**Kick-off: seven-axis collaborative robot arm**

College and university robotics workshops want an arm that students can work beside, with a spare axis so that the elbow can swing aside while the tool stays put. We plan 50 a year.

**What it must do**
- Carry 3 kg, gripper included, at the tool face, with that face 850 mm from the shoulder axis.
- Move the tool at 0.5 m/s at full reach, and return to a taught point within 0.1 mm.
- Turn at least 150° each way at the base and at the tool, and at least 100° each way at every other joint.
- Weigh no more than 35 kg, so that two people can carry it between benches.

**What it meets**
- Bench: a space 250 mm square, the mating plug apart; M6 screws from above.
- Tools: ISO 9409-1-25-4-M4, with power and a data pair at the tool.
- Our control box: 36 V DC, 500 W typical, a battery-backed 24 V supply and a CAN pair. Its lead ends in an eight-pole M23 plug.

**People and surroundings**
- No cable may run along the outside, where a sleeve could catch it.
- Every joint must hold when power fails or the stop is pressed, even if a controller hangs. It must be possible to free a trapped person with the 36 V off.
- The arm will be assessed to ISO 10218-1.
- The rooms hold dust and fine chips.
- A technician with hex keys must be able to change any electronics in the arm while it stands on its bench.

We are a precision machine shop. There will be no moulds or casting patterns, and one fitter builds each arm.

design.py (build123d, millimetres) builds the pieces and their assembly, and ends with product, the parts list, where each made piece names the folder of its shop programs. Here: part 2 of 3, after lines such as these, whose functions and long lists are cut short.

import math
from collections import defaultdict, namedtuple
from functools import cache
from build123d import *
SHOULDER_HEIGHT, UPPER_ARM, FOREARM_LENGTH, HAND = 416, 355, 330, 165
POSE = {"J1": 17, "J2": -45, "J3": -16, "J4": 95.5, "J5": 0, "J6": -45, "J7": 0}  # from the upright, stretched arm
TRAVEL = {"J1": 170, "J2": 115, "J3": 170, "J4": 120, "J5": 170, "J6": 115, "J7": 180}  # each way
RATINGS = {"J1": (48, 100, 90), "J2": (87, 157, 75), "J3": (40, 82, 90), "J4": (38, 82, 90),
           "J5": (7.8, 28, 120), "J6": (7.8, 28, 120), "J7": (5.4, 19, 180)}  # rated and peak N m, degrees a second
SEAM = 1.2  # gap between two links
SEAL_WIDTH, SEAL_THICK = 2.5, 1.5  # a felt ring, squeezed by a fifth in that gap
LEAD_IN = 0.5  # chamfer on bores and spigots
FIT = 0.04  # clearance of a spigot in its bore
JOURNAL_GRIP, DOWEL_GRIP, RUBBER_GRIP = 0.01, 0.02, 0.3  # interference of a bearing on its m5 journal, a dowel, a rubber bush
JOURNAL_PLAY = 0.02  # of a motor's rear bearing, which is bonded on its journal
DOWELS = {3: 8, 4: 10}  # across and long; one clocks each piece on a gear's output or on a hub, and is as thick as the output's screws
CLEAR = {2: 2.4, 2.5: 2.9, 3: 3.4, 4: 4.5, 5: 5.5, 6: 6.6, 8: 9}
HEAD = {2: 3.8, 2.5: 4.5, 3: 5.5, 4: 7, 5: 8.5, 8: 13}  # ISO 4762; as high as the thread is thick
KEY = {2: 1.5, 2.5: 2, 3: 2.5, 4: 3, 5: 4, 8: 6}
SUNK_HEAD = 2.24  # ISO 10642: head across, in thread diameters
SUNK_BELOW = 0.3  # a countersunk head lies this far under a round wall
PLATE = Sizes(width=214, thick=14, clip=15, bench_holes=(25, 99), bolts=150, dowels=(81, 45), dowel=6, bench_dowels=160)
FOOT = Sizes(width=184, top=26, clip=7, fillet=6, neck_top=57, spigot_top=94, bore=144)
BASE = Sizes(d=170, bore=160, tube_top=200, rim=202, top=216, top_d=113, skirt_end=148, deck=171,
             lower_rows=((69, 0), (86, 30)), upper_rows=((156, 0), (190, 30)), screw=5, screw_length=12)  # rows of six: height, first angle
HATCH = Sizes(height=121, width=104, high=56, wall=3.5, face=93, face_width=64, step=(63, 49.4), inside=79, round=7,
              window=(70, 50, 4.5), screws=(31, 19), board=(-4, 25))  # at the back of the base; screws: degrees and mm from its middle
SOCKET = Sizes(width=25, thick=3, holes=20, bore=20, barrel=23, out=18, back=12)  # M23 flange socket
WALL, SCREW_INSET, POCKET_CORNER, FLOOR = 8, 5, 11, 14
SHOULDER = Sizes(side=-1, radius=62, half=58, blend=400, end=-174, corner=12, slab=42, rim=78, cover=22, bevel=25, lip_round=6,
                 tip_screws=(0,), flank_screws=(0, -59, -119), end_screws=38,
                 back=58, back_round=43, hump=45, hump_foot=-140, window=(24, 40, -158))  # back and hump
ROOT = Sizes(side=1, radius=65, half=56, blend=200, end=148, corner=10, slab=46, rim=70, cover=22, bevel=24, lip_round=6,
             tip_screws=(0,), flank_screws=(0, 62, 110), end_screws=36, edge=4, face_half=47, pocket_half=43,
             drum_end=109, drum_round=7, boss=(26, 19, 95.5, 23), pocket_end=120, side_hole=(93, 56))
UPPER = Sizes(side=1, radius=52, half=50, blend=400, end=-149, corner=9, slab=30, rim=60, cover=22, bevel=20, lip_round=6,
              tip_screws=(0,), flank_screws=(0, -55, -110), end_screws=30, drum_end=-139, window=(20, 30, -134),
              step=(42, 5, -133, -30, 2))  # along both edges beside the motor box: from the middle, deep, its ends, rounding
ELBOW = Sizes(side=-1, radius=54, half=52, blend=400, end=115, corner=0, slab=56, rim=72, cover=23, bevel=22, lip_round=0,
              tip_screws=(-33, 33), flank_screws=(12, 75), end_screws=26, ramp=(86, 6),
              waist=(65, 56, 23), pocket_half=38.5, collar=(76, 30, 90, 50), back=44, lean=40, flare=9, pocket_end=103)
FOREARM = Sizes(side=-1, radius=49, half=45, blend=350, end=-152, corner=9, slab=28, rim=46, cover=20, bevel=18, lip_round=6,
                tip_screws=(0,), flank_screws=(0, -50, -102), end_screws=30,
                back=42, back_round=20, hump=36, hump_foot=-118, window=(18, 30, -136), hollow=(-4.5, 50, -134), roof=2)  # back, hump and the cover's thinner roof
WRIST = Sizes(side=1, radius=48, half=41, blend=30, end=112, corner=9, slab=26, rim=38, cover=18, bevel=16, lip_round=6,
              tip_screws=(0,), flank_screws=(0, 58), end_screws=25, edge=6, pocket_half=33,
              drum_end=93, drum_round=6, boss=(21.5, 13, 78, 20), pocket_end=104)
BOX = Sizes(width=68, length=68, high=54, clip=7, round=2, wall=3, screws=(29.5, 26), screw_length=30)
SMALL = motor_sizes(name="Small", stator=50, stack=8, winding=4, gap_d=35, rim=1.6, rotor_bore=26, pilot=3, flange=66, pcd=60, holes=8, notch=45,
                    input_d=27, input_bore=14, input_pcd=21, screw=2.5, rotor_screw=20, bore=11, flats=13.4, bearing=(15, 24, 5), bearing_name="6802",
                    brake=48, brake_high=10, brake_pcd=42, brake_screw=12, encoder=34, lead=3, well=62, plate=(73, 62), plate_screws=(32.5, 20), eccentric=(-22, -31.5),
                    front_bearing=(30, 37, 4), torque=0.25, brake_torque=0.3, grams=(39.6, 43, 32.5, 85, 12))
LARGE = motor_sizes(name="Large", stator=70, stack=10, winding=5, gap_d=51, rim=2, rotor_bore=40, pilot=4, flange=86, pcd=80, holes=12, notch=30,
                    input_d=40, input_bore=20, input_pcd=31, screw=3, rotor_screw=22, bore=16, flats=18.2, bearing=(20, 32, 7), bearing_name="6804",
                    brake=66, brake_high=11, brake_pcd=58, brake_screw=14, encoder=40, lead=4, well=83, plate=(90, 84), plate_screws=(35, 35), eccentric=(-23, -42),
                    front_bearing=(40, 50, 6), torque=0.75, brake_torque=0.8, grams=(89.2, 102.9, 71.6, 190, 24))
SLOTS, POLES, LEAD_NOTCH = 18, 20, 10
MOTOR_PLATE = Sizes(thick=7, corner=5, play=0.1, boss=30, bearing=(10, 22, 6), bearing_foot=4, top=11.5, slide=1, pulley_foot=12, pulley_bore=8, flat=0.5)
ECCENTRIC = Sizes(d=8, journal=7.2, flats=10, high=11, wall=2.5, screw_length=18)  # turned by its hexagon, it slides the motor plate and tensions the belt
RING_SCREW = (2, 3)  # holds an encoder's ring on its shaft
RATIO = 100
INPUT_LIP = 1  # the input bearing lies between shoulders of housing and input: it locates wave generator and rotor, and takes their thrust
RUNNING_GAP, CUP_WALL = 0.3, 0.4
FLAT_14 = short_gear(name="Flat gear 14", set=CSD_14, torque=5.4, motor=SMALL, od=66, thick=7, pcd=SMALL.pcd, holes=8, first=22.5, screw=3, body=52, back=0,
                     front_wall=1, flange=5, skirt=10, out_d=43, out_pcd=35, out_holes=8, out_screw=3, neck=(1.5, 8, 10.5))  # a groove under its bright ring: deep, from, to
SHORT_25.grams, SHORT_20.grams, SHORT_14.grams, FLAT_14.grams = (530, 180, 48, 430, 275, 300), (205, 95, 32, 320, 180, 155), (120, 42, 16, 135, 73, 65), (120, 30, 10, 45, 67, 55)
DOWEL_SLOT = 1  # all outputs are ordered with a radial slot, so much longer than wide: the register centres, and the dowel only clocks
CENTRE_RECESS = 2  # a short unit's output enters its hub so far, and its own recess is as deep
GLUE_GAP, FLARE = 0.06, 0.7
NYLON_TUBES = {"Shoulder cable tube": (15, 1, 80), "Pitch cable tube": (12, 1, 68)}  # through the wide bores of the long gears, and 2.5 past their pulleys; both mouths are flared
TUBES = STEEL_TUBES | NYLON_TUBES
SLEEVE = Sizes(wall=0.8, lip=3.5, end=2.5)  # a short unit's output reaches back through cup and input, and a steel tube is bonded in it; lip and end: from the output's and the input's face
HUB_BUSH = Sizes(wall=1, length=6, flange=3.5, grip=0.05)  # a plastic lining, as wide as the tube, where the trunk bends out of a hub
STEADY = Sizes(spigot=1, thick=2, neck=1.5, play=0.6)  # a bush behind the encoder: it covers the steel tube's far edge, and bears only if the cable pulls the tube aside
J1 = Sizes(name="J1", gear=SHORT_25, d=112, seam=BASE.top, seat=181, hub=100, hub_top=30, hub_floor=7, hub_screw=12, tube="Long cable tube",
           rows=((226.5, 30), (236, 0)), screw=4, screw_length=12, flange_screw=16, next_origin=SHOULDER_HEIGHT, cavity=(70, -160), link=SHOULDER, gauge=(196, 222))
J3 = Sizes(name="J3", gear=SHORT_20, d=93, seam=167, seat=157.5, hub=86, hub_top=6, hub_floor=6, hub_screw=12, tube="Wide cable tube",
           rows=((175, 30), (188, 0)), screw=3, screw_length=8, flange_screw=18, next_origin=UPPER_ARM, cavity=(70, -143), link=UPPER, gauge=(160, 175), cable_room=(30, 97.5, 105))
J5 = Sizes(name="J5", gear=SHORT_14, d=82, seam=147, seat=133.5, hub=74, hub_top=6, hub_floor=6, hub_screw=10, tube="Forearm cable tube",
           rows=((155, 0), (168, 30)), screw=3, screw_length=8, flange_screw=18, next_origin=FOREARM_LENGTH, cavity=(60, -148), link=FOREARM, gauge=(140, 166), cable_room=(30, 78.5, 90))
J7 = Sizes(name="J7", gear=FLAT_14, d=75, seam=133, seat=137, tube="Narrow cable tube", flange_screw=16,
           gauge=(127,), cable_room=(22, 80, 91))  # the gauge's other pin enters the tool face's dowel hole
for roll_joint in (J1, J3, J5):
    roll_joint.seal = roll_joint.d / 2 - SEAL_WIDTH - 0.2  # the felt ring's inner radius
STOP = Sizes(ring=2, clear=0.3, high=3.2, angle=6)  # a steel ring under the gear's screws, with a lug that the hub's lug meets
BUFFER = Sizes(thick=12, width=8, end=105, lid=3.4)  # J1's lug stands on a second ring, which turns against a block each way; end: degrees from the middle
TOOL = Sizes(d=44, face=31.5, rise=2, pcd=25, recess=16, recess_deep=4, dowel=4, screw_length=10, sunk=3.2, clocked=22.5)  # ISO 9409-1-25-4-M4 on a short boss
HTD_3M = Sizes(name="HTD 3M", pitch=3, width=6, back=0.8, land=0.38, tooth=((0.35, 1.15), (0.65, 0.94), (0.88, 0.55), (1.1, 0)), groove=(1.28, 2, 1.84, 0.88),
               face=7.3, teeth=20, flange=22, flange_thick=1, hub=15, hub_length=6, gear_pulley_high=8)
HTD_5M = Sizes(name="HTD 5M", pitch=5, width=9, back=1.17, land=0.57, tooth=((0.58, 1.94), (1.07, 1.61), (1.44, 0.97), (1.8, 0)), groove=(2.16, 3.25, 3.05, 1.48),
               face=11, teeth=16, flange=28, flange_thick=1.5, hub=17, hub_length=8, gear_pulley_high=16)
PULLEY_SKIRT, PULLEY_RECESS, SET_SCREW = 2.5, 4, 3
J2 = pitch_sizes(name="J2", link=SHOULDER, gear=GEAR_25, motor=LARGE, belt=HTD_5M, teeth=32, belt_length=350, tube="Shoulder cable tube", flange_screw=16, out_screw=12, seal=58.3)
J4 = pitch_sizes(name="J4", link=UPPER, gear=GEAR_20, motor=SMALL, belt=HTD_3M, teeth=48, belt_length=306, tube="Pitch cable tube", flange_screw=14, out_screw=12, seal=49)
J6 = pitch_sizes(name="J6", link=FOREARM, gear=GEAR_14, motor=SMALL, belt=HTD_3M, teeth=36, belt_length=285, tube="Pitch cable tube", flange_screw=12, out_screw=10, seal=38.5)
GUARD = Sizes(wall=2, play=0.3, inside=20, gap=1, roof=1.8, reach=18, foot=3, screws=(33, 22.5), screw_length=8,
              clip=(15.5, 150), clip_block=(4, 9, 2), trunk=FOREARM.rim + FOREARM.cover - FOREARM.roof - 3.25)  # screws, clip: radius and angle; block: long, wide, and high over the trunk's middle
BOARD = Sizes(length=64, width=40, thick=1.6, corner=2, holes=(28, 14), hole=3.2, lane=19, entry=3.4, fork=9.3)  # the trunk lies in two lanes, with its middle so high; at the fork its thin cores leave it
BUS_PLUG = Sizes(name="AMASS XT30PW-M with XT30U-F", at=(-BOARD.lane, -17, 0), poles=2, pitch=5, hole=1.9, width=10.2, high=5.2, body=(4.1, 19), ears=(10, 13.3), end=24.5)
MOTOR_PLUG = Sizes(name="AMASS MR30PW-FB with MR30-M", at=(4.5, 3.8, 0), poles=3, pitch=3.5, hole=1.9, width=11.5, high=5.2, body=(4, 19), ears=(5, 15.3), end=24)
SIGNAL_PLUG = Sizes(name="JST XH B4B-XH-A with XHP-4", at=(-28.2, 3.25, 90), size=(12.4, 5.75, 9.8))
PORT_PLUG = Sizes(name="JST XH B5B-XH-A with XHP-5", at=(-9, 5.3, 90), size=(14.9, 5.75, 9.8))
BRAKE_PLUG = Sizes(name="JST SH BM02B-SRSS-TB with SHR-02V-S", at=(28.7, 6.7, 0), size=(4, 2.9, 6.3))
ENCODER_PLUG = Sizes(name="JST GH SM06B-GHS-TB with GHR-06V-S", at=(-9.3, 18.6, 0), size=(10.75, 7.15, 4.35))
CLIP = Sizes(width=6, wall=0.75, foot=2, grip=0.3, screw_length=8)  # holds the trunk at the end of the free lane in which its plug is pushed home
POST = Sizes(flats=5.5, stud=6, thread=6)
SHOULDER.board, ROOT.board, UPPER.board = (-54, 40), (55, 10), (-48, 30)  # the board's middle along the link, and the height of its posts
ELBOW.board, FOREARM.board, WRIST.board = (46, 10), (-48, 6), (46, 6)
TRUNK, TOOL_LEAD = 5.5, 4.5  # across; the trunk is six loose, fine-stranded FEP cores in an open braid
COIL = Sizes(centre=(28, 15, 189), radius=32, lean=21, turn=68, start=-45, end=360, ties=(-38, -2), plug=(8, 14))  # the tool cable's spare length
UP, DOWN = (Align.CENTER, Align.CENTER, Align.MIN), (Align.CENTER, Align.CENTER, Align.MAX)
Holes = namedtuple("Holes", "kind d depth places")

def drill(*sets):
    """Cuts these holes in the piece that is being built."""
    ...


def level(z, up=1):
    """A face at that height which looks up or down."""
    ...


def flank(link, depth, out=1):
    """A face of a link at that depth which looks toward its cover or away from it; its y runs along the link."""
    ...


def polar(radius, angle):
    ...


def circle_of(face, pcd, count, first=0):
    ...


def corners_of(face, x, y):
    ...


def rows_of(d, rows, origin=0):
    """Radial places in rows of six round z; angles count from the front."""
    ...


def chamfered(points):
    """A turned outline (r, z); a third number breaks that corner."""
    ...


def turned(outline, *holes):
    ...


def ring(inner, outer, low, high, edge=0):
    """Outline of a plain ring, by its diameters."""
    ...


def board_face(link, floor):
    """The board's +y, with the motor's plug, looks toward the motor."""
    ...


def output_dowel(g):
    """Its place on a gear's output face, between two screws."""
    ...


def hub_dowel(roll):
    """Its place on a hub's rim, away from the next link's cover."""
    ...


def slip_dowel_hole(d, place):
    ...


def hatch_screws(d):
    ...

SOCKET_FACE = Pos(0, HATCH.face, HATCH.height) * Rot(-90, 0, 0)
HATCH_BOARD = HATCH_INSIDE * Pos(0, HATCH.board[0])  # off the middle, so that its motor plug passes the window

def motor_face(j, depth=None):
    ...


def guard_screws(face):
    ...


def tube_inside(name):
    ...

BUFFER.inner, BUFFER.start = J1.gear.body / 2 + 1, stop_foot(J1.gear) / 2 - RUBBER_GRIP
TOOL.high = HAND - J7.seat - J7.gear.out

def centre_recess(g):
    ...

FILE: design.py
def cable_tube_outline(name):
    (d, _, length), bore, flare = TUBES[name], tube_inside(name), [FLARE] * (name in NYLON_TUBES)
    return [(bore / 2, -length, *flare), (d / 2, -length), (d / 2, 0), (bore / 2, 0, *flare)]


def cable_tube(name):
    return turned(cable_tube_outline(name))


@cache
def make_long_cable_tube():
    return cable_tube("Long cable tube")


@cache
def make_wide_cable_tube():
    return cable_tube("Wide cable tube")


@cache
def make_forearm_cable_tube():
    return cable_tube("Forearm cable tube")


@cache
def make_shoulder_cable_tube():
    return cable_tube("Shoulder cable tube")


@cache
def make_pitch_cable_tube():
    return cable_tube("Pitch cable tube")


@cache
def make_narrow_cable_tube():
    return cable_tube("Narrow cable tube")


def steady_outline(roll):
    """z = 0 lies on the encoder's back, whose bore centres it. Its lip covers the tube's edge."""
    m, tube, s = roll.gear.motor, TUBES[roll.tube][0] / 2, STEADY
    bore, lip, spigot, end = tube + s.play / 2, tube_inside(roll.tube) / 2, (m.tail + 1 - FIT) / 2, -s.thick - s.neck
    return [(bore, s.spigot, LEAD_IN), (bore, -s.thick), (lip, -s.thick), (lip, end, 1), (tube + 2, end, 0.3), (tube + 2, -s.thick),
            (m.encoder / 2, -s.thick, 0.3), (m.encoder / 2, 0), (spigot, 0), (spigot, s.spigot, 0.3)]


def tube_steady(roll):
    return turned(steady_outline(roll), Holes("drill", CLEAR[2], STEADY.thick, encoder_screws(roll.gear.motor, level(-STEADY.thick, -1))))


@cache
def make_small_tube_steady():
    return tube_steady(J5)


@cache
def make_large_tube_steady():
    return tube_steady(J1)


# ================================================================ motor cartridges
def housing_outline(m):
    """The front bearing locates the shaft; the rear one floats in a plain bore, so the housing draws off over it."""
    seat, bearing, barrel = m.stator / 2 + FIT / 2, (m.bearing[1] + FIT / 2) / 2, (m.barrel - FIT) / 2
    pilot, end = (m.brake + FIT) / 2, m.back - m.collar
    return [(seat, 0, LEAD_IN), (seat, m.stack_end), (seat - m.rim + 0.6, m.stack_end), (seat - m.rim + 0.6, m.wall_top), (bearing, m.wall_top), (bearing, m.back, 0.3),
            (pilot, m.back), (pilot, end, 0.3), (barrel, end, LEAD_IN), (barrel, -m.flange_thick), (m.flange / 2, -m.flange_thick, 0.3), (m.flange / 2, 0, 0.3)]


def flange_holes(m, face):
    return circle_of(face, m.pcd, m.holes, 180 / m.holes)


def encoder_screws(m, face):
    return circle_of(face, m.encoder - 5, 2)


def housing_holes(m):
    back, wall = level(m.back, -1), m.wall_top - m.back
    return [Holes("drill", CLEAR[3], m.flange_thick, flange_holes(m, level(0))),
            Holes("tap through", m.screw, wall, circle_of(back, m.brake_pcd, 3, 30)),
            Holes("drill", m.lead + 2, wall, circle_of(back, 2 * m.lead_radius, 1, 90))]


def cut_lead_notches(m, angle, low, high):
    """One for the motor's and the brake's lead, and one opposite for the encoder's: no lead crosses the belt."""
    with BuildSketch(Plane.XY.offset(low)) as notches, PolarLocations(m.barrel / 2 + 10, 2, angle):
        SlotOverall(20, LEAD_NOTCH)
    extrude(notches.sketch, amount=high - low, mode=Mode.SUBTRACT)


def motor_housing(m):
    with BuildPart() as housing:
        add(turned(housing_outline(m), *housing_holes(m)))
        cut_lead_notches(m, m.notch, -m.flange_thick, 0)
    return housing.part


@cache
def make_small_motor_housing():
    return motor_housing(SMALL)


@cache
def make_large_motor_housing():
    return motor_housing(LARGE)


def rotor_shaft_outline(m):
    spigot, collar, spool, journal = (m.input_bore - FIT / 2) / 2, m.rotor_bore / 2 + 1.5, (m.rotor_bore - FIT) / 2, (m.bearing[0] - JOURNAL_PLAY) / 2
    return [(m.bore / 2, m.input_face + 2, 0.3), (m.bore / 2, m.shaft_end, 0.3), (m.tail / 2, m.shaft_end, 0.3), (m.tail / 2, m.back - 0.5), (journal, m.back), (journal, m.bearing_top),
            (journal + 0.65, m.bearing_top), (journal + 0.65, m.rotor_end), (spool, m.rotor_end, 0.3), (spool, m.rotor_top), (collar, m.rotor_top, 0.3), (collar, m.input_face, 0.3),
            (spigot, m.input_face), (spigot, m.input_face + 2, 0.3)]


def rotor_shaft_holes(m):
    return [Holes("drill", CLEAR[m.screw], m.input_face - m.rotor_end, circle_of(level(m.rotor_end, -1), m.input_pcd, 4))]


def rotor_shaft(m):
    with BuildPart() as shaft:
        add(turned(rotor_shaft_outline(m), *rotor_shaft_holes(m)))
        with Locations(*[(hand * (m.flats / 2 + 2), 0, m.back - 0.5) for hand in (1, -1)]):
            Box(4, m.tail, m.back - m.shaft_end, align=DOWN, mode=Mode.SUBTRACT)  # flats for brake disc and encoder ring
    return shaft.part


@cache
def make_small_rotor_shaft():
    return rotor_shaft(SMALL)


@cache
def make_large_rotor_shaft():
    return rotor_shaft(LARGE)


def pulley_length(b):
    return b.hub_length + 2 * b.flange_thick + b.face


def pulley_shaft_outline(m, b):
    p = MOTOR_PLATE
    journal, seat, face, end = (p.bearing[0] + JOURNAL_GRIP) / 2, (p.pulley_bore - FIT / 2) / 2, p.bearing_foot - 1, p.pulley_foot + pulley_length(b)
    return [(0, m.input_face + 2.5), (m.input_bore / 2, m.input_face + 2.5), (m.input_bore / 2, m.input_face, 0.3), (m.input_d / 2, m.input_face, 0.3), (m.input_d / 2, face, 0.3),
            (journal + 1.5, face), (journal + 1.5, p.bearing_foot), (journal, p.bearing_foot), (journal, p.pulley_foot, 0.3), (seat, p.pulley_foot), (seat, end, LEAD_IN), (0, end)]


def pulley_shaft_holes(m):
    return [Holes("tap through", m.screw, MOTOR_PLATE.bearing_foot - 1 - m.input_face, circle_of(level(m.input_face, -1), m.input_pcd, 4))]


def pulley_shaft(m, b):
    p = MOTOR_PLATE
    with BuildPart() as shaft:
        add(turned(pulley_shaft_outline(m, b), *pulley_shaft_holes(m)))
        with Locations((p.pulley_bore / 2 - p.flat + 2, 0, p.pulley_foot + 0.5)):
            Box(4, p.pulley_bore, pulley_length(b), align=UP, mode=Mode.SUBTRACT)  # flat for the set screw
    return shaft.part


@cache
def make_small_pulley_shaft():
    return pulley_shaft(SMALL, HTD_3M)


@cache
def make_large_pulley_shaft():
    return pulley_shaft(LARGE, HTD_5M)


def motor_plate_holes(m):
    p = MOTOR_PLATE
    return [Holes("tap through", 3, p.thick, circle_of(level(p.thick), m.pcd, 4, 180 / m.holes - m.notch)),
            Holes("seat", p.bearing[1] + FIT / 2, p.bearing[2] - 0.5, [level(p.bearing_foot + 0.5, -1)])]


def motor_plate(m):
    p, x, y, (u, v) = MOTOR_PLATE, m.plate[0] / 2, m.plate[1] / 2, m.eccentric
    ear = v - ECCENTRIC.d / 2 - ECCENTRIC.wall
    with BuildPart() as plate:
        with BuildSketch() as outline:
            Polygon((x, y), (-x, y), (-x, ear), (u + 5, ear), (u + 5 - y - ear, -y), (x, -y), align=None)
            fillet(outline.vertices(), p.corner)
            with Locations(m.eccentric):
                SlotCenterToCenter(2 * p.slide, ECCENTRIC.d + p.play, mode=Mode.SUBTRACT)
            with Locations(*corners_of(Pos(), *m.plate_screws)):
                SlotCenterToCenter(2 * p.slide, CLEAR[4], rotation=90, mode=Mode.SUBTRACT)
        extrude(amount=p.thick)
        cut_lead_notches(m, 0, 0, p.thick)
        Cylinder(p.boss / 2, p.top, align=UP)
        Cylinder((m.stator - p.play) / 2, m.pilot, align=DOWN)
        chamfer(plate.faces().sort_by(Axis.Z)[0].edges(), LEAD_IN)
        with Locations((0, 0, p.bearing_foot + 0.5)):
            Cylinder(m.input_d / 2 + 0.75, p.top, align=DOWN, mode=Mode.SUBTRACT)
        Hole(p.bearing[1] / 2 - 1.5)
        drill(*motor_plate_holes(m))
    return plate.part


@cache
def make_small_motor_plate():
    return motor_plate(SMALL)


@cache
def make_large_motor_plate():
    return motor_plate(LARGE)


@cache
def make_belt_eccentric():
    c = ECCENTRIC
    with BuildPart() as eccentric:
        Cylinder(c.d / 2, c.journal, align=UP)
        chamfer(eccentric.faces().sort_by(Axis.Z)[0].edges(), 0.3)
        with BuildSketch(Plane.XY.offset(c.journal)):
            RegularPolygon(c.flats / 2, 6, major_radius=False)
        extrude(amount=c.high - c.journal)
        drill(Holes("drill", CLEAR[3], c.high, [Pos(-MOTOR_PLATE.slide, 0) * level(0, -1)]))
    return eccentric.part


# ================================================================ pulleys: z = 0 lies on the gear's input end
def tip_radius(b, teeth):
    return teeth * b.pitch / (2 * math.pi) - b.land


def cut_grooves(b, teeth, low):
    deep, mouth, bottom, rounding = b.groove
    with BuildSketch() as groove:
        Polygon((0.3, mouth / 2), (-deep, bottom / 2), (-deep, -bottom / 2), (0.3, -mouth / 2), align=None)
        fillet(groove.vertices().sort_by(Axis.X)[:2], rounding)
    extrude([(Pos(0, 0, low) * place * groove.sketch).face() for place in PolarLocations(tip_radius(b, teeth), teeth).locations], amount=b.face, dir=(0, 0, 1), mode=Mode.SUBTRACT)


def gear_pulley_outline(j):
    g, high, tip = j.gear, j.belt.gear_pulley_high, tip_radius(j.belt, j.teeth)
    recess = g.input_pcd / 2 + 3.2
    return [(g.bore / 2, 0, 0.3), (g.input_d / 2, 0), (g.input_d / 2, -PULLEY_SKIRT, 0.3), (tip, -PULLEY_SKIRT, 0.3), (tip, high),
            (recess, high, 0.3), (recess, high - PULLEY_RECESS), (g.bore / 2, high - PULLEY_RECESS, 0.3)]


def gear_pulley_holes(j):
    floor = j.belt.gear_pulley_high - PULLEY_RECESS
    return [Holes("drill", CLEAR[3], floor, circle_of(level(floor), j.gear.input_pcd, 6))]


def gear_pulley(j):
    with BuildPart() as pulley:
        add(turned(gear_pulley_outline(j), *gear_pulley_holes(j)))
        cut_grooves(j.belt, j.teeth, j.belt.gear_pulley_high - j.belt.face)
    return pulley.part


@cache
def make_shoulder_pulley():
    return gear_pulley(J2)


@cache
def make_elbow_pulley():
    return gear_pulley(J4)


@cache
def make_wrist_pulley():
    return gear_pulley(J6)


@cache
def make_pulley_guard():
    """z = 0 lies on the forearm's ledge. Its skirt is centred on the gear's body; the side toward the motor is open for the belt."""
    c, g, (radius, angle), (long, wide, jaws) = GUARD, J6.gear, GUARD.clip, GUARD.clip_block
    skirt, shoulder, under = g.body / 2 + c.play, J6.seat + g.depth + 0.5 - J6.ledge, J6.input + J6.belt.gear_pulley_high + c.gap - J6.ledge
    outer, top, trunk = c.inside + c.wall, under + c.roof, c.trunk - J6.ledge
    with BuildPart() as guard:
        with BuildSketch(Plane.XZ):
            Polygon(*chamfered([(skirt, 0, LEAD_IN), (skirt + c.wall, 0), (skirt + c.wall, shoulder + c.wall, 1), (outer, shoulder + c.wall), (outer, top, 1), (0, top),
                                (0, under), (c.inside, under), (c.inside, shoulder), (skirt, shoulder)]), align=None)
        revolve(axis=Axis.Z, revolution_arc=180)
        with BuildSketch(Plane.XZ):
            Polygon(*chamfered([(0, under), (c.inside, under), (c.inside, shoulder), (outer, shoulder), (outer, top, 1), (0, top)]), align=None)
            mirror(about=Plane.YZ)
        extrude(amount=c.reach)
        with BuildSketch():
            for turn in (c.screws[1], 180 - c.screws[1]):
                with Locations(Rot(0, 0, turn) * Pos(c.screws[0] - 3, 0)):
                    SlotCenterToCenter(6, 2 * (c.screws[0] - skirt - c.wall))
            Circle(skirt + 1, mode=Mode.SUBTRACT)
        extrude(amount=c.foot)
        with BuildSketch(Plane(Rot(0, 0, angle) * Plane.YZ.offset(radius).location)):
            with Locations((0, top)):
                Rectangle(wide, trunk + jaws - top, align=(Align.CENTER, Align.MIN))
            with Locations((0, trunk)):
                Circle((TRUNK - CLIP.grip) / 2, mode=Mode.SUBTRACT)
        extrude(amount=long / 2, both=True)
        Hole(TUBES[J6.tube][0] / 2 + 0.5)
        drill(Holes("drill", CLEAR[3], c.foot, guard_screws(level(c.foot))))
    return guard.part


# ================================================================ seals and drive board
def seal(j):
    return turned(ring(2 * j.seal, 2 * (j.seal + SEAL_WIDTH), 0, SEAL_THICK))


@cache
def make_j1_seal():
    return seal(J1)


@cache
def make_j2_seal():
    return seal(J2)


@cache
def make_j3_seal():
    return seal(J3)


@cache
def make_j4_seal():
    return seal(J4)


@cache
def make_j5_seal():
    return seal(J5)


@cache
def make_j6_seal():
    return seal(J6)


def plug_place(plug, way=1):
    """The trunk's plugs stand twice on the board, half a turn apart."""
    x, y, angle = plug.at
    return Rot(0, 0, 90 - 90 * way) * Pos(x, y) * Rot(0, 0, angle)


@cache
def make_drive_board():
    with BuildPart() as board:
        with BuildSketch():
            RectangleRounded(BOARD.length, BOARD.width, BOARD.corner)
            with Locations(*corners_of(Pos(), *BOARD.holes)):
                Circle(BOARD.hole / 2, mode=Mode.SUBTRACT)
            for plug, way in ((BUS_PLUG, 1), (BUS_PLUG, -1), (MOTOR_PLUG, 1)):
                with Locations(plug_place(plug, way)), GridLocations(plug.pitch, 0, plug.poles, 1):
                    Circle(plug.hole / 2, mode=Mode.SUBTRACT)
        extrude(amount=BOARD.thick)
    return board.part


# ================================================================ bought parts
def gear_input_face(g):
    return g.motor.input_face - g.back if g.short else g.out + 1 - g.length


def gear_threads(g, part):
    """Tapped holes of a strain wave unit's output, input or housing."""
    if part == "output":
        return Holes("drill", g.out_screw, g.flange - 0.5 if g.short else 1.5 * g.out_screw, circle_of(level(g.out), g.out_pcd, g.out_holes))
    if part == "housing":
        return Holes("drill", 3, 7, flange_holes(g.motor, level(-g.back, -1)))
    face = level(gear_input_face(g), -1)
    return Holes("drill", g.motor.screw, 6.5, circle_of(face, g.motor.input_pcd, 4)) if g.short else Holes("drill", 3, 4.5, circle_of(face, g.input_pcd, 6))


@cache
def make_gear_housing(g):
    chamber, fixing = g.out_d / 2 + 0.45, Holes("drill", g.screw + 0.5, g.thick, circle_of(level(g.thick), g.pcd, g.holes, g.first))
    flange = [(g.od / 2, 0, 0.3), (g.od / 2, g.thick, 0.3)]
    if g.short:
        m, low, foot, (_, d, width) = g.motor, -g.motor.pilot - g.back, g.bearing_foot, g.motor.front_bearing
        step = [(m.stator / 2, -g.back), (g.back_d / 2, -g.back, LEAD_IN), (g.back_d / 2, 0)] if g.back else [(m.stator / 2, 0)]
        lip, floor = d / 2 - INPUT_LIP, g.spline_foot - RUNNING_GAP
        spline_seat = [(g.set.od / 2, g.thick), (g.set.od / 2, g.spline_foot), (g.set.room / 2, g.spline_foot), (g.set.room / 2, floor)]
        seat = [(lip, floor), (lip, foot + width), (d / 2, foot + width), (d / 2, foot), (lip, foot), (lip, low)]
        return turned([(m.stator / 2, low, LEAD_IN), *step, *flange, *spline_seat, *seat], fixing, *([gear_threads(g, "housing")] if g.back else []))
    top = g.out - 1
    return turned([(g.shaft / 2 + 0.45, -g.depth), (g.body / 2, -g.depth, 0.8), (g.body / 2, 0), *flange, (g.body / 2, g.thick), (g.body / 2, top, 0.8),
                   (chamber, top), (chamber, 2), (g.shaft / 2 + 0.45, 2)], fixing)


@cache
def make_gear_spline(g):
    return turned(ring(g.set.cup + 0.4, g.set.od, g.spline_foot, g.spline_foot + g.set.spline))


@cache
def make_gear_cup(g):
    s, floor = g.set, g.boss_top - 1
    inner, under = s.cup / 2 - CUP_WALL, g.boss_top - s.boss_thick
    return turned([(inner, g.spline_foot), (s.cup / 2, g.spline_foot), (s.cup / 2, floor), (s.boss / 2, floor), (s.boss / 2, g.boss_top), (s.hole / 2, g.boss_top),
                   (s.hole / 2, under), (s.boss / 2, under), (s.boss / 2, floor - CUP_WALL), (inner, floor - CUP_WALL)])


@cache
def make_gear_bearing_ring(g):
    """The outer ring of the crossed roller bearing; it is centred on the circular spline, and screwed down through it."""
    s, chamber, top = g.set, g.out_d / 2 + 0.45, g.out - CENTRE_RECESS - 0.5
    foot, shelf = g.spline_foot + s.spline, g.out - g.skirt - RUNNING_GAP
    deep, low, high = FLAT_14.neck
    neck = [(g.body / 2, low), (g.body / 2 - deep, low), (g.body / 2 - deep, high), (g.body / 2, high)] if g is FLAT_14 else []
    return turned([(s.room / 2, foot), (s.od / 2, foot), (s.od / 2, g.thick), (g.body / 2, g.thick), *neck, (g.body / 2, top, LEAD_IN),
                   (chamber, top, LEAD_IN), (chamber, shelf), (s.room / 2, shelf)])


def output_flange(g, outline):
    dowel = slip_dowel_hole(g.out_screw, level(g.out) * output_dowel(g))
    with BuildPart() as flange:
        add(turned(outline, gear_threads(g, "output")))
        with BuildSketch(*dowel.places):
            SlotCenterToCenter(DOWEL_SLOT, dowel.d, rotation=-180 / g.out_holes)
        extrude(amount=-dowel.depth, mode=Mode.SUBTRACT)
    return flange.part


@cache
def make_gear_output(g):
    if not g.short:
        return output_flange(g, [(g.shaft / 2 + 0.45, 2.3), (g.out_d / 2, 2.3, LEAD_IN), (g.out_d / 2, g.out, LEAD_IN), (g.shaft / 2 + 2.5, g.out, 0.3),
                                 (g.shaft / 2 + 2.5, g.out - 1), (g.shaft / 2 + 0.45, g.out - 1)])
    s, tube = g.set, next(roll.tube for roll in (J1, J3, J5, J7) if roll.gear is g)
    seat, outer, bore, recess = (TUBES[tube][0] + GLUE_GAP) / 2, TUBES[tube][0] / 2 + SLEEVE.wall, tube_inside(tube) / 2, centre_recess(g) / 2
    end, lip, under = gear_input_face(g) + SLEEVE.end, g.out - SLEEVE.lip, g.boss_top - s.boss_thick
    sleeve = [(bore, g.out - CENTRE_RECESS), (bore, lip), (seat, lip), (seat, end, 0.3), (outer, end), (outer, under), (s.hole / 2, under), (s.hole / 2, g.boss_top)]
    skirt = [(s.room / 2, g.boss_top), (s.room / 2, g.out - g.skirt), (g.out_d / 2, g.out - g.skirt), (g.out_d / 2, g.out, LEAD_IN)]
    return output_flange(g, [*sleeve, *skirt, (recess, g.out, 0.3), (recess, g.out - CENTRE_RECESS)])


@cache
def make_gear_input(g):
    low = gear_input_face(g)
    if not g.short:
        collar, top = -g.depth - 0.4, g.out + 1
        return turned([(g.bore / 2, low, 0.3), (g.input_d / 2, low, 0.3), (g.input_d / 2, collar), (g.shaft / 2, collar), (g.shaft / 2, top, LEAD_IN), (g.bore / 2, top)], gear_threads(g, "input"))
    m, foot, (journal, _, width) = g.motor, g.bearing_foot, g.motor.front_bearing
    lip, wave, top, spigot = journal / 2 + INPUT_LIP, g.set.cup / 2 - CUP_WALL - 0.1, g.spline_foot + g.set.spline, low + SLEEVE.end
    hub_side = [(m.input_bore / 2, low, 0.3), (lip, low, 0.3), (lip, foot), (journal / 2, foot), (journal / 2, foot + width), (lip, foot + width), (lip, g.spline_foot)]
    return turned([*hub_side, (wave, g.spline_foot), (wave, top), (m.bore / 2, top), (m.bore / 2, spigot), (m.input_bore / 2, spigot)], gear_threads(g, "input"))

@cache
def make_stator(m):
    with BuildPart() as stack:
        add(turned(ring(m.gap_d, m.stator, m.stack_end, m.stack_top, 0.2)))
        with Locations((0, 0, m.stack_end)), PolarLocations(m.gap_d / 2, SLOTS):
            Box(2.4, 1.2, m.stack, align=UP, mode=Mode.SUBTRACT)
    return stack.part


@cache
def make_windings(m):
    with BuildPart() as windings:
        for low in (m.stack_top, m.stack_end - m.winding):
            add(turned(ring(m.gap_d + 2.6, m.stator - 2 * m.rim, low, low + m.winding, 0.8)))
        with Locations((0, 0, m.stack_top + m.winding), (0, 0, m.stack_end - m.winding)), PolarLocations(m.gap_d / 2 + 4, SLOTS):
            Box(12, 0.9, 1.5 * m.winding, mode=Mode.SUBTRACT)  # between the coils
    return windings.part


@cache
def make_rotor(m):
    outer = m.gap_d - 2 * m.air_gap
    with BuildPart() as rotor:
        add(turned(ring(m.rotor_bore, outer, m.rotor_end, m.rotor_top, 0.2)))
        with Locations((0, 0, m.rotor_end)), PolarLocations(outer / 2, POLES):
            Box(4, 0.5, m.stack + 4, align=UP, mode=Mode.SUBTRACT)
    return rotor.part


def encoder_threads(m):
    return Holes("drill", 2, 5, encoder_screws(m, level(m.encoder_seat, -1)))


def brake_screw_seats(m):
    return circle_of(level(m.brake_end + m.screw + 0.2, -1), m.brake_pcd, 3, 30)


@cache
def make_brake(m):
    bore, chamber, screws = m.bearing[1] / 2 - 1.2, m.brake_pcd / 2 - 4.5, circle_of(level(m.brake_end, -1), m.brake_pcd, 3, 30)
    recess = (m.encoder + FIT) / 2
    with BuildPart() as brake:
        add(turned([(bore, m.back), (bore, m.back - 1.5), (chamber, m.back - 1.5), (chamber, m.back - 3.7), (bore, m.back - 3.7), (bore, m.encoder_seat),
                    (recess, m.encoder_seat), (recess, m.brake_end, 0.3), (m.brake / 2, m.brake_end, 0.3), (m.brake / 2, m.back, LEAD_IN)],
                   Holes("drill", CLEAR[m.screw], m.brake_high, screws), Holes("flat", HEAD[m.screw] + 0.3, m.screw + 0.2, screws), encoder_threads(m)))
        with Locations((0, m.lead_radius + 1, m.back)):
            Box(12, 10, m.brake_high, align=DOWN, mode=Mode.SUBTRACT)  # way for the leads
    return brake.part


def on_flats(m, outline, *holes):
    """A turned piece whose bore has the two flats of the shaft's tail."""
    with BuildPart() as piece:
        add(turned(outline, *holes))
        with BuildSketch(Plane.XY.offset(m.back - 0.5)):
            Circle(m.tail / 2 + FIT / 2)
            Rectangle(m.flats + FIT, 2 * m.tail, mode=Mode.INTERSECT)
        extrude(amount=m.shaft_end, mode=Mode.SUBTRACT)
    return piece.part


@cache
def make_brake_disc(m):
    hub_radius, disc = m.bearing[0] / 2 + 1.3, m.brake_pcd / 2 - 5
    return on_flats(m, [(0, m.back - 0.5), (m.bearing[0] / 2 + 0.1, m.back - 0.5), (m.bearing[0] / 2 + 0.1, m.back), (hub_radius, m.back), (hub_radius, m.back - 1.7), (disc, m.back - 1.7),
                        (disc, m.back - 3.5), (hub_radius, m.back - 3.5), (hub_radius, m.encoder_seat - 0.5), (0, m.encoder_seat - 0.5)])


def ring_screw_thread(m):
    """In an encoder's ring, square to one of the shaft's flats."""
    radius = m.encoder / 2 - 6
    return Holes("drill", RING_SCREW[0], radius - m.flats / 2, [Pos(radius, 0, m.encoder_seat - 2.25) * Rot(0, 90, 0)])


@cache
def make_encoder_ring(m):
    return on_flats(m, ring(0, m.encoder - 12, m.encoder_seat - 4, m.encoder_seat - 0.5), ring_screw_thread(m))


@cache
def make_encoder_reader(m):
    low, seat = m.encoder_end, m.encoder_seat
    return turned([(m.encoder / 2 - 5.5, seat), (m.encoder / 2 - 5.5, seat - 4.5), (m.tail / 2 + 0.5, seat - 4.5), (m.tail / 2 + 0.5, low),
                   (m.encoder / 2, low), (m.encoder / 2, seat)], Holes("drill", CLEAR[2], m.encoder_high, encoder_screws(m, level(low, -1))))


@cache
def make_bearing_ring(sizes, outer):
    bore, d, width = sizes
    split = bore + 0.32 * (d - bore)
    return turned(ring(split + 0.2, d, 0, width, 0.3) if outer else ring(bore, split, 0, width, 0.3))


def set_screw_places(b):
    return [Pos(0, 0, b.hub_length / 2) * Rot(0, 0, angle) * Pos(b.hub / 2, 0) * Rot(0, 90, 0) for angle in (0, 90)]


def set_screw_threads(b):
    return Holes("drill", SET_SCREW, (b.hub - MOTOR_PLATE.pulley_bore) / 2 + 0.4, set_screw_places(b))


@cache
def make_motor_pulley(b):
    bore, low, tip = MOTOR_PLATE.pulley_bore / 2, b.hub_length + b.flange_thick, tip_radius(b, b.teeth)
    with BuildPart() as pulley:
        add(turned([(bore, 0, 0.3), (b.hub / 2, 0), (b.hub / 2, b.hub_length), (b.flange / 2, b.hub_length), (b.flange / 2, low), (tip, low), (tip, low + b.face),
                    (b.flange / 2, low + b.face), (b.flange / 2, pulley_length(b)), (bore, pulley_length(b))], set_screw_threads(b)))
        cut_grooves(b, b.teeth, low)
    return pulley.part


def along_belt(j, s, out):
    """The point that lies s along the belt, clockwise from the top of the large pulley, and so far outside the pitch line."""
    a, run = j.slant, j.centres * math.cos(j.slant)
    wrap = j.small * (math.pi - 2 * a)
    if s < run:
        return (j.large + out) * math.sin(a) + s * math.cos(a), (j.large + out) * math.cos(a) - s * math.sin(a)
    if s < run + wrap:
        x, y = polar(j.small + out, math.degrees(math.pi / 2 - a - (s - run) / j.small))
        return j.centres + x, y
    s -= run + wrap
    if s < run:
        return j.centres + (j.small + out) * math.sin(a) - s * math.cos(a), -(j.small + out) * math.cos(a) - s * math.sin(a)
    return polar(j.large + out, math.degrees(a - math.pi / 2 - (s - run) / j.large))


@cache
def make_belt(j):
    b = j.belt
    half = [(u, -b.land - deep) for u, deep in b.tooth]
    teeth = [along_belt(j, (k + 0.5) * b.pitch + u, out) for k in range(j.belt_length // b.pitch) for u, out in [(-u, out) for u, out in half[::-1]] + half]
    (x1, y1), (x2, y2) = along_belt(j, 0, b.back), along_belt(j, j.centres * math.cos(j.slant), b.back)
    with BuildPart() as belt:
        with BuildLine() as back:
            Line((x1, y1), (x2, y2))
            ThreePointArc((x2, y2), (j.centres + j.small + b.back, 0), (x2, -y2))
            Line((x2, -y2), (x1, -y1))
            ThreePointArc((x1, -y1), (-j.large - b.back, 0), (x1, y1))
        extrude(Face(back.wire(), [Wire.make_polygon(teeth)]), amount=b.width, dir=(0, 0, 1))
    return belt.part


def with_socket(outline, key, top, deep):
    with BuildPart() as screw:
        add(turned(outline))
        with BuildSketch(Plane.XY.offset(top)):
            RegularPolygon(key / 2, 6, major_radius=False)
        extrude(amount=-deep, mode=Mode.SUBTRACT)
    return screw.part


@cache
def make_cap_screw(d, length):
    return with_socket([(0, -length), (d / 2, -length, d / 10), (d / 2, 0), (HEAD[d] / 2, 0), (HEAD[d] / 2, d, d / 10), (0, d)], KEY[d], d, 0.55 * d)


@cache
def make_sunk_screw(d, length):
    head = SUNK_HEAD * d / 2
    return with_socket([(0, -length), (d / 2, -length, d / 10), (d / 2, d / 2 - head), (head, 0), (0, 0)], (d + 1) / 2, 0, 0.44 * d)


@cache
def make_cable_tie():
    bundle = 2 * TOOL_LEAD - 0.6  # drawn tight into the sheath
    with BuildPart() as tie:
        add(turned(ring(bundle, bundle + 2, -1.25, 1.25)))
        with Locations((bundle / 2 + 2.2, 0)):
            Box(3.6, 4.4, 4.4)
    return tie.part


@cache
def make_tool_plug():
    d, length = COIL.plug
    return turned([(0, 0), (TOOL_LEAD / 2 + 0.5, 0), (d / 2, 4), (d / 2, length, LEAD_IN), (d / 2 - 1, length), (d / 2 - 1, length - 4), (0, length - 4)])


@cache
def make_button_screw(d, length):
    return with_socket([(0, -length), (d / 2, -length, d / 10), (d / 2, 0), (0.95 * d, 0), (0.95 * d, 0.25), (0.87 * d, 0.22 * d), (0.45 * d, 0.55 * d), (0, 0.55 * d)], (d + 1) / 2, 0.55 * d, d / 3)


@cache
def make_cable_clip(cable):
    """Its screw stands on the origin, its loop lies toward -x."""
    centre, inner = (BOARD.lane - BOARD.holes[0], BOARD.entry), (cable - CLIP.grip) / 2
    with BuildPart() as clip:
        with BuildSketch(Plane.XZ):
            with Locations(centre):
                Circle(inner + CLIP.wall)
            with Locations((centre[0], 0)):
                Rectangle(CLIP.width / 2 - centre[0], CLIP.foot, align=Align.MIN)
                Rectangle(inner, BOARD.entry, align=Align.MIN)
            with Locations(centre):
                Circle(inner, mode=Mode.SUBTRACT)
        extrude(amount=CLIP.width / 2, both=True)
        drill(Holes("drill", BOARD.hole, CLIP.foot, [level(CLIP.foot)]))
    return clip.part


@cache
def make_grommet(cable, hole, length):
    body = (hole + RUBBER_GRIP) / 2
    return turned([(cable / 2, 1), (cable / 2, -length), (body, -length, 0.4), (body, 0), (hole / 2 + 0.8, 0), (hole / 2 + 0.8, 1, 0.3)])


@cache
def make_hub_bush(bore):
    """z = 0 lies under its flange."""
    b, inner = HUB_BUSH, bore / 2
    body, rim, end = inner + b.wall + b.grip / 2, inner + b.flange, b.wall - b.length
    return turned([(inner, b.wall, FLARE), (inner, end, 0.3), (body, end, 0.3), (body, 0), (rim, 0), (rim, b.wall)])


@cache
def make_set_screw(d, length):
    return with_socket([(0, -length), (d / 2, -length, d / 8), (d / 2, 0), (0, 0)], {2: 0.9, 3: 1.5}[d], 0, length / 2)


@cache
def make_dowel(d, length):
    return turned([(0, 0), (d / 2, 0, d / 10), (d / 2, length, d / 10), (0, length)])


@cache
def make_washer():
    return turned(ring(8.4, 16, 0, 1.6))


def post_thread(length):
    return Holes("drill", 3, min(POST.thread, length - 1), [level(length)])


@cache
def make_post(length):
    with BuildPart() as post:
        with BuildSketch():
            RegularPolygon(POST.flats / 2, 6, major_radius=False)
        extrude(amount=length)
        Cylinder(1.5, POST.stud, align=DOWN)
        drill(post_thread(length))
    return post.part


@cache
def make_power_plug(p):
    """A right-angle socket with its plug in it; the pins stand on the origin."""
    (start, end), (ears, span), pin = p.body, p.ears, p.hole / 2 - 0.1
    with BuildPart() as plug:
        with BuildSketch(Plane.XZ.offset(-start)) as section:
            Rectangle(p.width, p.high, align=(Align.CENTER, Align.MIN))
            chamfer(section.vertices().group_by(Axis.X)[-1], 1.3)  # key
        extrude(amount=start - end)
        with BuildSketch(Plane.XZ.offset(-end)), Locations((0, BOARD.entry - 0.2)):
            SlotOverall(p.width - 0.6, TRUNK + 0.5)  # shrink sleeves over the solder cups
        extrude(amount=end - p.end)
        with Locations((0, ears)):
            Box(span, 2.2, p.high / 2, align=UP)
        with GridLocations(p.pitch, 0, p.poles, 1), Locations((0, 0, p.high / 2)):
            Cylinder(pin, p.high / 2 + BOARD.thick + 1, align=DOWN)
            with Locations((0, -pin)):
                Box(2 * pin + 0.2, start + 2 * pin, 2 * pin, align=(Align.CENTER, Align.MIN, Align.CENTER))
    return plug.part


@cache
def make_plug(p):
    """A small socket with its plug in it."""
    x, y, high = p.size
    with BuildPart() as plug:
        Box(x, y, high, align=UP)
        chamfer(plug.edges().filter_by(Axis.X).group_by(Axis.Z)[-1].sort_by(Axis.Y)[0], 0.8)  # key
    return plug.part


@cache
def make_base_socket():
    with BuildPart() as socket:
        with BuildSketch():
            RectangleRounded(SOCKET.width + 1, SOCKET.width + 1, 3)
        extrude(amount=SOCKET.thick)
        Cylinder(SOCKET.barrel / 2 - 1, SOCKET.thick + 4, align=UP)
        Cylinder(SOCKET.bore / 2 - 0.1, SOCKET.back, align=DOWN)
        with Locations((0, 0, SOCKET.thick + 4)):
            Cylinder(SOCKET.barrel / 2 - 0.5, SOCKET.out - 4, align=UP)
            Cylinder(SOCKET.bore / 2 - 1, SOCKET.out, align=UP, mode=Mode.SUBTRACT)
            with PolarLocations(5.5, 8):
                Cylinder(1, 8, align=UP)
        drill(Holes("drill", 3.2, SOCKET.thick, corners_of(level(SOCKET.thick), SOCKET.holes / 2, SOCKET.holes / 2)))
    return socket.part


# ================================================================ layout: where each copy sits, on which body, and when it goes in
PLACES, BODIES, JOINS, ORDER = defaultdict(list), defaultdict(list), [], []
JOINTS, COUPLES, DRIVES = [], [], []

FRAME = {"base": Pos()}
FRAME["shoulder"] = Pos(0, 0, SHOULDER_HEIGHT) * Rot(0, 0, POSE["J1"])
FRAME["root"] = FRAME["shoulder"] * Rot(0, POSE["J2"], 0)
FRAME["upper arm"] = FRAME["root"] * Pos(0, 0, UPPER_ARM) * Rot(0, 0, POSE["J3"])
FRAME["elbow"] = FRAME["upper arm"] * Rot(0, POSE["J4"], 0)
FRAME["forearm"] = FRAME["elbow"] * Pos(0, 0, FOREARM_LENGTH) * Rot(0, 0, POSE["J5"])
FRAME["wrist"] = FRAME["forearm"] * Rot(0, POSE["J6"], 0)
FRAME["tool"] = FRAME["wrist"] * Pos(0, 0, HAND) * Rot(0, 0, POSE["J7"])
LINKS = {"shoulder": SHOULDER, "root": ROOT, "upper arm": UPPER, "elbow": ELBOW, "forearm": FOREARM, "wrist": WRIST}
POCKET_FLOORS = {"shoulder": J2.ledge, "upper arm": J4.ledge, "forearm": J6.ledge}
FLIP = Rot(0, 180, 0)


def point_of(place):
    return [round(v, 4) for v in place.position]


def axis_of(place):
    return [round(v, 7) for v in Plane(place).z_dir]


def within(frame, places):
    return [frame * place for place in places]


def fit(name, body, *places):
    """Adds copies of a piece to a body, and gives their names."""
    copies = [f"{name}-{len(PLACES[name]) + k + 1}" for k in range(len(places))]
    PLACES[name] += places
    BODIES[body] += copies
    return copies


def join(first, second, how):
    JOINS.extend([copy, second[0], how] for copy in first)


def put(steps, copies, side, travel):
    """A step of assembly: the copies come from where the z of side points."""
    steps.append({"put": copies, "from": axis_of(side), "travel": travel})


def aside(name, first):
    """Opens a group that is built on the bench, and gives its steps."""
    ORDER.append({"group": name, "steps": [{"put": first}]})
    return ORDER[-1]["steps"]


def screw_in(steps, d, length, body, places, travel=70):
    put(steps, fit(f"Screw M{d}x{length}", body, *places), places[0], travel)


def screw_round(d, length, body, places):
    for place in places:
        put(ORDER, fit(f"Countersunk screw M{d}x{length}", body, place * Pos(0, 0, -SUNK_BELOW)), place, length + 3)


def fit_bearing(steps, name, place, body, rotor, shaft, side, how="press"):
    """Pressed or bonded on its shaft; gives the outer ring."""
    outer, inner = fit(f"Bearing {name} outer ring", body, place), fit(f"Bearing {name} inner ring", rotor, place)
    join(inner, shaft, how)
    put(steps, outer + inner, side, 40)
    return outer


def press_dowel(steps, d, body, place, piece):
    """It stands half out of the face at that place."""
    dowel = fit(f"Dowel {d}x{DOWELS[d]}", body, place * Pos(0, 0, -DOWELS[d] / 2))
    join(dowel, piece, "press")
    put(steps, dowel, place, 30)


def fit_stator(name, m, body, at):
    housing = fit(f"{m.name} motor housing", body, at)
    stator, windings = fit(f"{m.name} stator", body, at), fit(f"{m.name} windings", body, at)
    join(stator, housing, "glue")
    steps, lead_hole = aside(f"{name} stator", housing), at * Pos(0, m.lead_radius, m.back) * FLIP
    grommet = fit(f"{m.name} lead grommet", body, lead_hole)
    join(grommet, housing, "press")
    put(steps, grommet, lead_hole, 15)
    put(steps, stator + windings, at, 40)
    return stator


def fit_motor(steps, name, m, body, at, spun, steadied=False):
    """Shaft, rotor, housing, bearing, brake and encoder, all from behind; gives the rotor."""
    rotor, behind = f"{name} rotor", at * FLIP
    shaft, magnets = fit(f"{m.name} rotor shaft", rotor, spun), fit(f"{m.name} rotor", rotor, spun)
    put(steps, shaft, behind, 20)
    screw_in(steps, m.screw, m.rotor_screw, rotor, circle_of(spun * level(m.rotor_end, -1), m.input_pcd, 4))
    put(steps, magnets, behind, 50)
    join(magnets, shaft, "glue")
    put(steps, [f"@{name} stator"], behind, 60)  # over a guide sleeve on the shaft's tail, which keeps it off the magnets
    # The bearing covers the shaft's screws, so it follows them. It slides on to its shoulder, and no press force reaches the gear's input bearing.
    # Medium-strength retaining compound (Loctite 641) on the degreased, primed journal only: the outer ring stays free.
    fit_bearing(steps, m.bearing_name, at * Pos(0, 0, m.bearing_top - m.bearing[2]), body, rotor, shaft, behind, "glue")
    put(steps, fit(f"{m.name} brake", body, at) + fit(f"{m.name} brake disc", rotor, spun), behind, 30)
    screw_in(steps, m.screw, m.brake_screw, body, within(at, brake_screw_seats(m)))
    put(steps, fit(f"{m.name} encoder ring", rotor, spun), behind, 20)
    thread = ring_screw_thread(m)
    put(steps, fit("Ring set screw", rotor, spun * thread.places[0] * Pos(0, 0, RING_SCREW[1] - thread.depth)), spun * thread.places[0], 40)
    put(steps, fit(f"{m.name} encoder", body, at), behind, 20)
    if steadied:
        put(steps, fit(f"{m.name} tube steady", body, at * level(m.encoder_end)), behind, 20)
    screw_in(steps, 2, 10 + STEADY.thick * steadied, body, encoder_screws(m, at * level(m.encoder_end - STEADY.thick * steadied, -1)))
    return magnets


def fit_seal(j, body, link, place):
    seal = fit(f"{j.name} seal", body, place)
    put(ORDER, seal, place, 40)
    join(seal, link, "glue")


def fit_tube(steps, j, body, place, side, carrier):
    tube = fit(j.tube, body, place)
    put(steps, tube, side, 130)
    join(tube, carrier, "glue")


def hinge(name, on, moves, at, ranged=False):
    JOINTS.append({"name": name, "type": "hinge", "on": on, "moves": moves, "at": point_of(at), "axis": axis_of(at)})
    if ranged:
        JOINTS[-1]["range"] = [way * TRAVEL[name] - POSE[name] for way in (-1, 1)]


def drive(name, stator, rotor):
    rated, peak, speed = RATINGS[name]
    DRIVES.append({"joint": name, "by": stator + rotor, "rated": rated, "peak": peak, "speed": speed, "brake": True})


def roll_motor_place(roll):
    """Its leads leave on the side of the link's cover."""
    return Pos(0, 0, roll.seat - roll.gear.back) * Rot(0, 0, 180 if roll is J5 else 0)


def fit_roll_drive(roll, body, moves, stop_name=None):
    """A short gear with its motor behind it; gives the place of the output's face."""
    g, m, name = roll.gear, roll.gear.motor, roll.name
    at = FRAME[body] * Pos(0, 0, roll.seat)
    turned_on, motor_at = at * Rot(0, 0, POSE[name]), FRAME[body] * roll_motor_place(roll)
    stator = fit_stator(name, m, body, motor_at)
    output = fit(f"{g.name} output", moves, turned_on * Rot(0, 0, TOOL.clocked if roll is J7 else 0))
    wave, cup = fit(f"{g.name} input", f"{name} rotor", at), fit(f"{g.name} cup", moves, at)
    front = at * level(g.bearing_foot)
    bearing = fit(f"{g.name} input bearing outer ring", body, front) + fit(f"{g.name} input bearing inner ring", f"{name} rotor", front)
    fixed = [copy for part in ("housing", "spline", "bearing") for copy in fit(f"{g.name} {part}", body, at)]
    steps = aside(f"{name} drive", fixed + output + cup + wave + bearing)
    fit_tube(steps, roll, moves, at * level(g.out - SLEEVE.lip), at * FLIP, output)  # shaft and steady then go on over it
    drive(name, stator, fit_motor(steps, name, m, body, motor_at, motor_at, steadied=True))
    if g.back:
        screw_in(steps, 3, 10, body, flange_holes(m, motor_at * level(-m.flange_thick, -1))[::2])
    put(ORDER, [f"@{name} drive"], at, 90)
    if stop_name:
        put(ORDER, fit(stop_name, body, at * level(g.thick)), at, 40)  # with its lug at the gauge hole
    screw_in(ORDER, g.screw, roll.flange_screw, body, circle_of(at * level(g.thick + STOP.ring * bool(stop_name)), g.pcd, g.holes, g.first))
    hinge(name, body, moves, at, ranged=True)
    hinge(f"{name} rotor", body, f"{name} rotor", at)
    COUPLES.append({"follows": f"{name} rotor", "drive": name, "ratio": -RATIO, "between": wave + cup, "unit": True})
    return turned_on * Pos(0, 0, g.out)


def fit_buffers():
    at = level(J1.seat + J1.gear.thick + STOP.ring + J1.gear.screw)
    carrier, buffers = fit("Base buffer ring", "base", at), fit("Base buffer", "base", at, at * level(BUFFER.thick, -1))
    put(aside("J1 stop", carrier), buffers, FLIP, 20)
    join(buffers, carrier, "glue")
    put(ORDER, ["@J1 stop"], at, 30)


def fit_roll_joint(roll, body, link, moves, name, next_name):
    """The drive, the hub on its output, and the next link over the hub; gives that link."""
    g, face = roll.gear, fit_roll_drive(roll, body, moves, f"{name} stop ring")
    fit_seal(roll, body, link, FRAME[body] * Pos(0, 0, roll.seam))
    if roll is J1:
        fit_buffers()
    hub_copy = fit(f"{name} hub", moves, face)
    steps = aside(f"{roll.name} hub", hub_copy)
    press_dowel(steps, g.out_screw, moves, face * output_dowel(g) * FLIP, hub_copy)
    press_dowel(steps, g.out_screw, moves, face * hub_dowel(roll) * level(roll.hub_top), hub_copy)
    bush = fit(f"Hub bush {tube_inside(roll.tube):g}", moves, face * level(roll.hub_floor))
    put(steps, bush, face, 40)
    join(bush, hub_copy, "press")
    put(ORDER, [f"@{roll.name} hub"], face, 100)
    screw_in(ORDER, g.out_screw, roll.hub_screw, moves, circle_of(face * level(roll.hub_floor), g.out_pcd, g.out_holes))
    carried = fit(next_name, moves, FRAME[moves])
    put(ORDER, carried, face, 50)
    screw_round(roll.screw, roll.screw_length, moves, within(FRAME[moves], rows_of(roll.d, roll.rows, roll.next_origin)))
    return carried


def groove_angles(j):
    """How the gear's and the motor's pulley stand, from the line between them, to mesh with the belt as drawn."""
    b, run = j.belt, j.centres * math.cos(j.slant)
    first_tooth = (b.pitch / 2 - run) % b.pitch
    return 90 - math.degrees(j.slant) + 180 / j.teeth, 90 - math.degrees(j.slant + first_tooth / j.small)


def fit_belt_motor(j, body, angle):
    """The motor on its sliding plate, with its pulley; gives the pulley."""
    m, b, p, name = j.motor, j.belt, MOTOR_PLATE, j.name
    at, rotor = FRAME[body] * motor_face(j), f"{j.name} rotor"
    spun, motor_at = at * Rot(0, 0, angle - 90), at * Rot(0, 0, 180 - m.notch)
    stator = fit_stator(name, m, body, motor_at)
    plate, shaft = fit(f"{m.name} motor plate", body, at), fit(f"{m.name} pulley shaft", rotor, spun)
    steps = aside(f"{name} motor", plate)
    join(fit_bearing(steps, "6900", at * Pos(0, 0, p.bearing_foot), body, rotor, shaft, at * FLIP), plate, "glue")
    put(steps, shaft, at * FLIP, 50)
    drive(name, stator, fit_motor(steps, name, m, body, motor_at, spun))
    screw_in(steps, 3, 10, body, [at * hole * level(-p.thick - m.flange_thick, -1) for hole in motor_plate_holes(m)[0].places])
    pulley_at = spun * Pos(0, 0, p.pulley_foot)
    pulley = fit(f"{m.name} motor pulley", rotor, pulley_at)
    put(steps, pulley, at, 30)
    for place, flat in zip(within(pulley_at, set_screw_places(b)), (p.flat, FIT / 4)):
        put(steps, fit("Set screw", rotor, place * Pos(0, 0, (p.pulley_bore - b.hub) / 2 - flat + 4)), place, 40)
    put(ORDER, [f"@{name} motor"], at, 120)
    return pulley


def fit_belt(j, body):
    """The endless belt goes on slack; the eccentric draws it to 55 N (HTD 5M) or 29 N (3M), and the screws clamp the plate."""
    at = FRAME[body] * motor_face(j)
    pivot = at * Pos(*j.motor.eccentric)
    belt = fit(f"{j.name} belt", body, FRAME[body] * flank(j.link, j.belt_middle - j.belt.width / 2) * Rot(0, 0, -90))
    ORDER.append({"put": belt, "in_place": "wound"})
    put(ORDER, fit("Belt eccentric", body, pivot * Pos(MOTOR_PLATE.slide, 0)), at, 70)
    screw_in(ORDER, 3, ECCENTRIC.screw_length, body, [pivot * level(ECCENTRIC.high)])
    screw_in(ORDER, 4, 14, body, corners_of(at * level(MOTOR_PLATE.thick), *j.motor.plate_screws))
    return belt


def fit_pitch_joint(j, body, link, moves, driven, pulley_name, next_name):
    """Gear, pulleys, motor and belt in the driving link, and the next link on the gear's output; gives that link."""
    g, b, name, frame = j.gear, j.belt, j.name, FRAME[body]
    at, (large, small) = frame * flank(j.link, j.seat, -1), groove_angles(j)
    output = fit(f"{g.name} output", moves, FRAME[moves] * flank(j.link, j.seat, -1))
    wave = fit(f"{g.name} input", f"{name} input", at * Rot(0, 0, 90 - large))
    put(ORDER, fit(f"{g.name} housing", body, at) + output + wave, at, 70)
    screw_in(ORDER, g.screw, j.flange_screw, body, circle_of(at * level(g.thick), g.pcd, g.holes))
    pulley_at = frame * flank(j.link, j.input) * Rot(0, 0, large - 90)
    pulley = fit(pulley_name, f"{name} input", pulley_at)
    put(ORDER, pulley, pulley_at, 50)
    screw_in(ORDER, 3, b.gear_pulley_high, f"{name} input", within(pulley_at, gear_pulley_holes(j)[0].places))
    motor_pulley = fit_belt_motor(j, body, small)
    if j is J6:
        fit_board(body)  # it lies under the belt
    belt = fit_belt(j, body)
    if j is J6:
        ledge = frame * flank(j.link, j.ledge)
        put(ORDER, fit("Pulley guard", body, ledge), ledge, 50)
        screw_in(ORDER, 3, GUARD.screw_length, body, guard_screws(ledge * level(GUARD.foot)))
    fit_seal(j, body, link, frame * flank(j.link, SEAM / 2, -1))
    carried, floor = fit(next_name, moves, FRAME[moves]), FRAME[moves] * flank(driven, FLOOR)
    press_dowel(aside(f"{name} link", carried), g.out_screw, moves, FRAME[moves] * flank(driven, j.output) * output_dowel(g) * FLIP, carried)
    put(ORDER, [f"@{name} link"], floor, 60)
    screw_in(ORDER, g.out_screw, j.out_screw, moves, circle_of(floor, g.out_pcd, g.out_holes))
    fit_tube(ORDER, j, moves, floor, floor, carried)
    axis = frame * Rot(-90, 0, 0)
    hinge(name, body, moves, axis, ranged=True)
    hinge(f"{name} input", body, f"{name} input", axis)
    hinge(f"{name} rotor", body, f"{name} rotor", frame * Pos(0, j.link.side * j.ledge, -j.centres) * Rot(-90, 0, 0))
    COUPLES.append({"follows": f"{name} input", "drive": name, "ratio": -RATIO, "between": wave + output, "unit": True})
    COUPLES.append({"follows": f"{name} rotor", "drive": f"{name} input", "between": motor_pulley + pulley, "belt": belt[0]})
    return carried


def board_seat(body):
    """The face on which a board's posts stand, and their height."""
    if body == "base":
        return HATCH_BOARD, HATCH.board[1]
    return FRAME[body] * board_face(LINKS[body], POCKET_FLOORS.get(body, FLOOR)), LINKS[body].board[1]


def fit_board(body, hatch=None):
    """The power plugs slide in along the board, the trunk's before its clips go on. The wrist's board ends the bus, and alone gets the tool's socket."""
    face, high = board_seat(body)
    at = face * Pos(0, 0, high)
    board, top = fit("Drive board", body, at), at * Pos(0, 0, BOARD.thick)
    onward = [("End plug", SIGNAL_PLUG, 1), ("Port plug", PORT_PLUG, 1)] if body == "wrist" else [("Bus plug", BUS_PLUG, 1), ("Signal plug", SIGNAL_PLUG, 1)]
    wanted = [("Bus plug", BUS_PLUG, -1), ("Signal plug", SIGNAL_PLUG, -1), *onward, ("Motor plug", MOTOR_PLUG, 1), ("Brake plug", BRAKE_PLUG, 1), ("Encoder plug", ENCODER_PLUG, 1)]
    plugs = [copy for name, plug, way in wanted for copy in fit(name, body, top * plug_place(plug, way))]
    soldering = aside(f"{body} board", board)
    for plug in plugs:
        put(soldering, [plug], top, 15)
    join(plugs, board, "solder")  # the socket is soldered; the lead's plug latches in it, and is drawn as one with it
    steps = aside("hatch", hatch) if hatch else ORDER
    put(steps, fit(f"Post {high}", body, *corners_of(face, *BOARD.holes)), face, 70)
    put(steps, [f"@{body} board"], top, 70)
    corners = corners_of(top, *BOARD.holes)
    screw_in(steps, 3, 6, body, corners[::2])
    for cable, place in ((TRUNK, corners[3]), (TOOL_LEAD if body == "wrist" else TRUNK, corners[1] * Rot(0, 0, 180))):
        put(steps, fit(f"Cable clip {cable}", body, place), top, 30)
        put(steps, fit(f"Button screw M3x{CLIP.screw_length}", body, place * level(CLIP.foot)), top, 70)
    return steps


def fit_hatch():
    """J1's leads and the trunk are drawn out through the window and plugged in before it goes on."""
    steps = fit_board("base", fit("Base hatch", "base", Pos()))
    put(steps, fit("Base socket", "base", SOCKET_FACE), SOCKET_FACE, 30)
    screw_in(steps, 3, 8, "base", corners_of(SOCKET_FACE * level(SOCKET.thick), SOCKET.holes / 2, SOCKET.holes / 2))
    put(ORDER, ["@hatch"], SOCKET_FACE, 60)
    screw_round(3, 8, "base", hatch_screws(BASE.d + 2 * HATCH.wall))


def fit_base():
    """Gives the base's top."""
    up = Pos()
    plate = fit("Base plate", "base", up)
    ORDER.append({"put": plate})
    dowels = fit("Dowel", "base", *corners_of(level(PLATE.thick - 8), *PLATE.dowels)[::2])
    put(ORDER, dowels, up, 20)
    join(dowels, plate, "press")
    put(ORDER, fit("Base foot", "base", up), up, 20)
    bolts = corners_of(level(FOOT.top), PLATE.bolts / 2, PLATE.bolts / 2)
    put(ORDER, fit("Washer", "base", *bolts), up, 80)
    screw_in(ORDER, 8, 25, "base", [place * Pos(0, 0, 1.6) for place in bolts], 100)
    put(ORDER, fit("Base tube", "base", up), up, 50)
    screw_round(BASE.screw, BASE.screw_length, "base", rows_of(BASE.d, BASE.lower_rows))
    top = fit("Base top", "base", up)
    put(ORDER, top, up, 60)
    screw_round(BASE.screw, BASE.screw_length, "base", rows_of(BASE.d, BASE.upper_rows))
    return top


def fit_tool_flange(face):
    g, flange, mouth = J7.gear, fit("Tool flange", "tool", face), face * level(TOOL.high - TOOL.recess_deep)
    steps, grommet = aside("flange", flange), fit("Tool cable grommet", "tool", mouth)
    press_dowel(steps, g.out_screw, "tool", face * Rot(0, 0, TOOL.clocked) * output_dowel(g) * FLIP, flange)
    put(steps, grommet, mouth, 20)
    join(grommet, flange, "press")
    put(ORDER, ["@flange"], face, 80)
    screw_in(ORDER, 3, TOOL.screw_length, "tool", circle_of(face * level(TOOL.high - TOOL.sunk), g.out_pcd, g.out_holes, TOOL.clocked))


def fit_arm():
    shoulder = fit_roll_joint(J1, "base", fit_base(), "shoulder", "Base", "Shoulder")
    root = fit_pitch_joint(J2, "shoulder", shoulder, "root", ROOT, "Shoulder pulley", "Upper arm root")
    upper = fit_roll_joint(J3, "root", root, "upper arm", "Upper arm", "Upper arm")
    box_at = FRAME["upper arm"] * flank(UPPER, SEAM / 2, -1) * Pos(0, -J4.centres)
    put(ORDER, fit("Motor box", "upper arm", box_at), box_at, 60)
    screw_in(ORDER, 3, BOX.screw_length, "upper arm", corners_of(FRAME["upper arm"] * motor_face(J4, J4.ledge - 3.2), *BOX.screws))
    elbow = fit_pitch_joint(J4, "upper arm", upper, "elbow", ELBOW, "Elbow pulley", "Elbow")
    forearm = fit_roll_joint(J5, "elbow", elbow, "forearm", "Forearm", "Forearm")
    fit_pitch_joint(J6, "forearm", forearm, "wrist", WRIST, "Wrist pulley", "Wrist")
    fit_tool_flange(fit_roll_drive(J7, "wrist", "tool"))
    fit_hatch()
    for body in ("shoulder", "root", "upper arm", "elbow", "wrist"):
        fit_board(body)
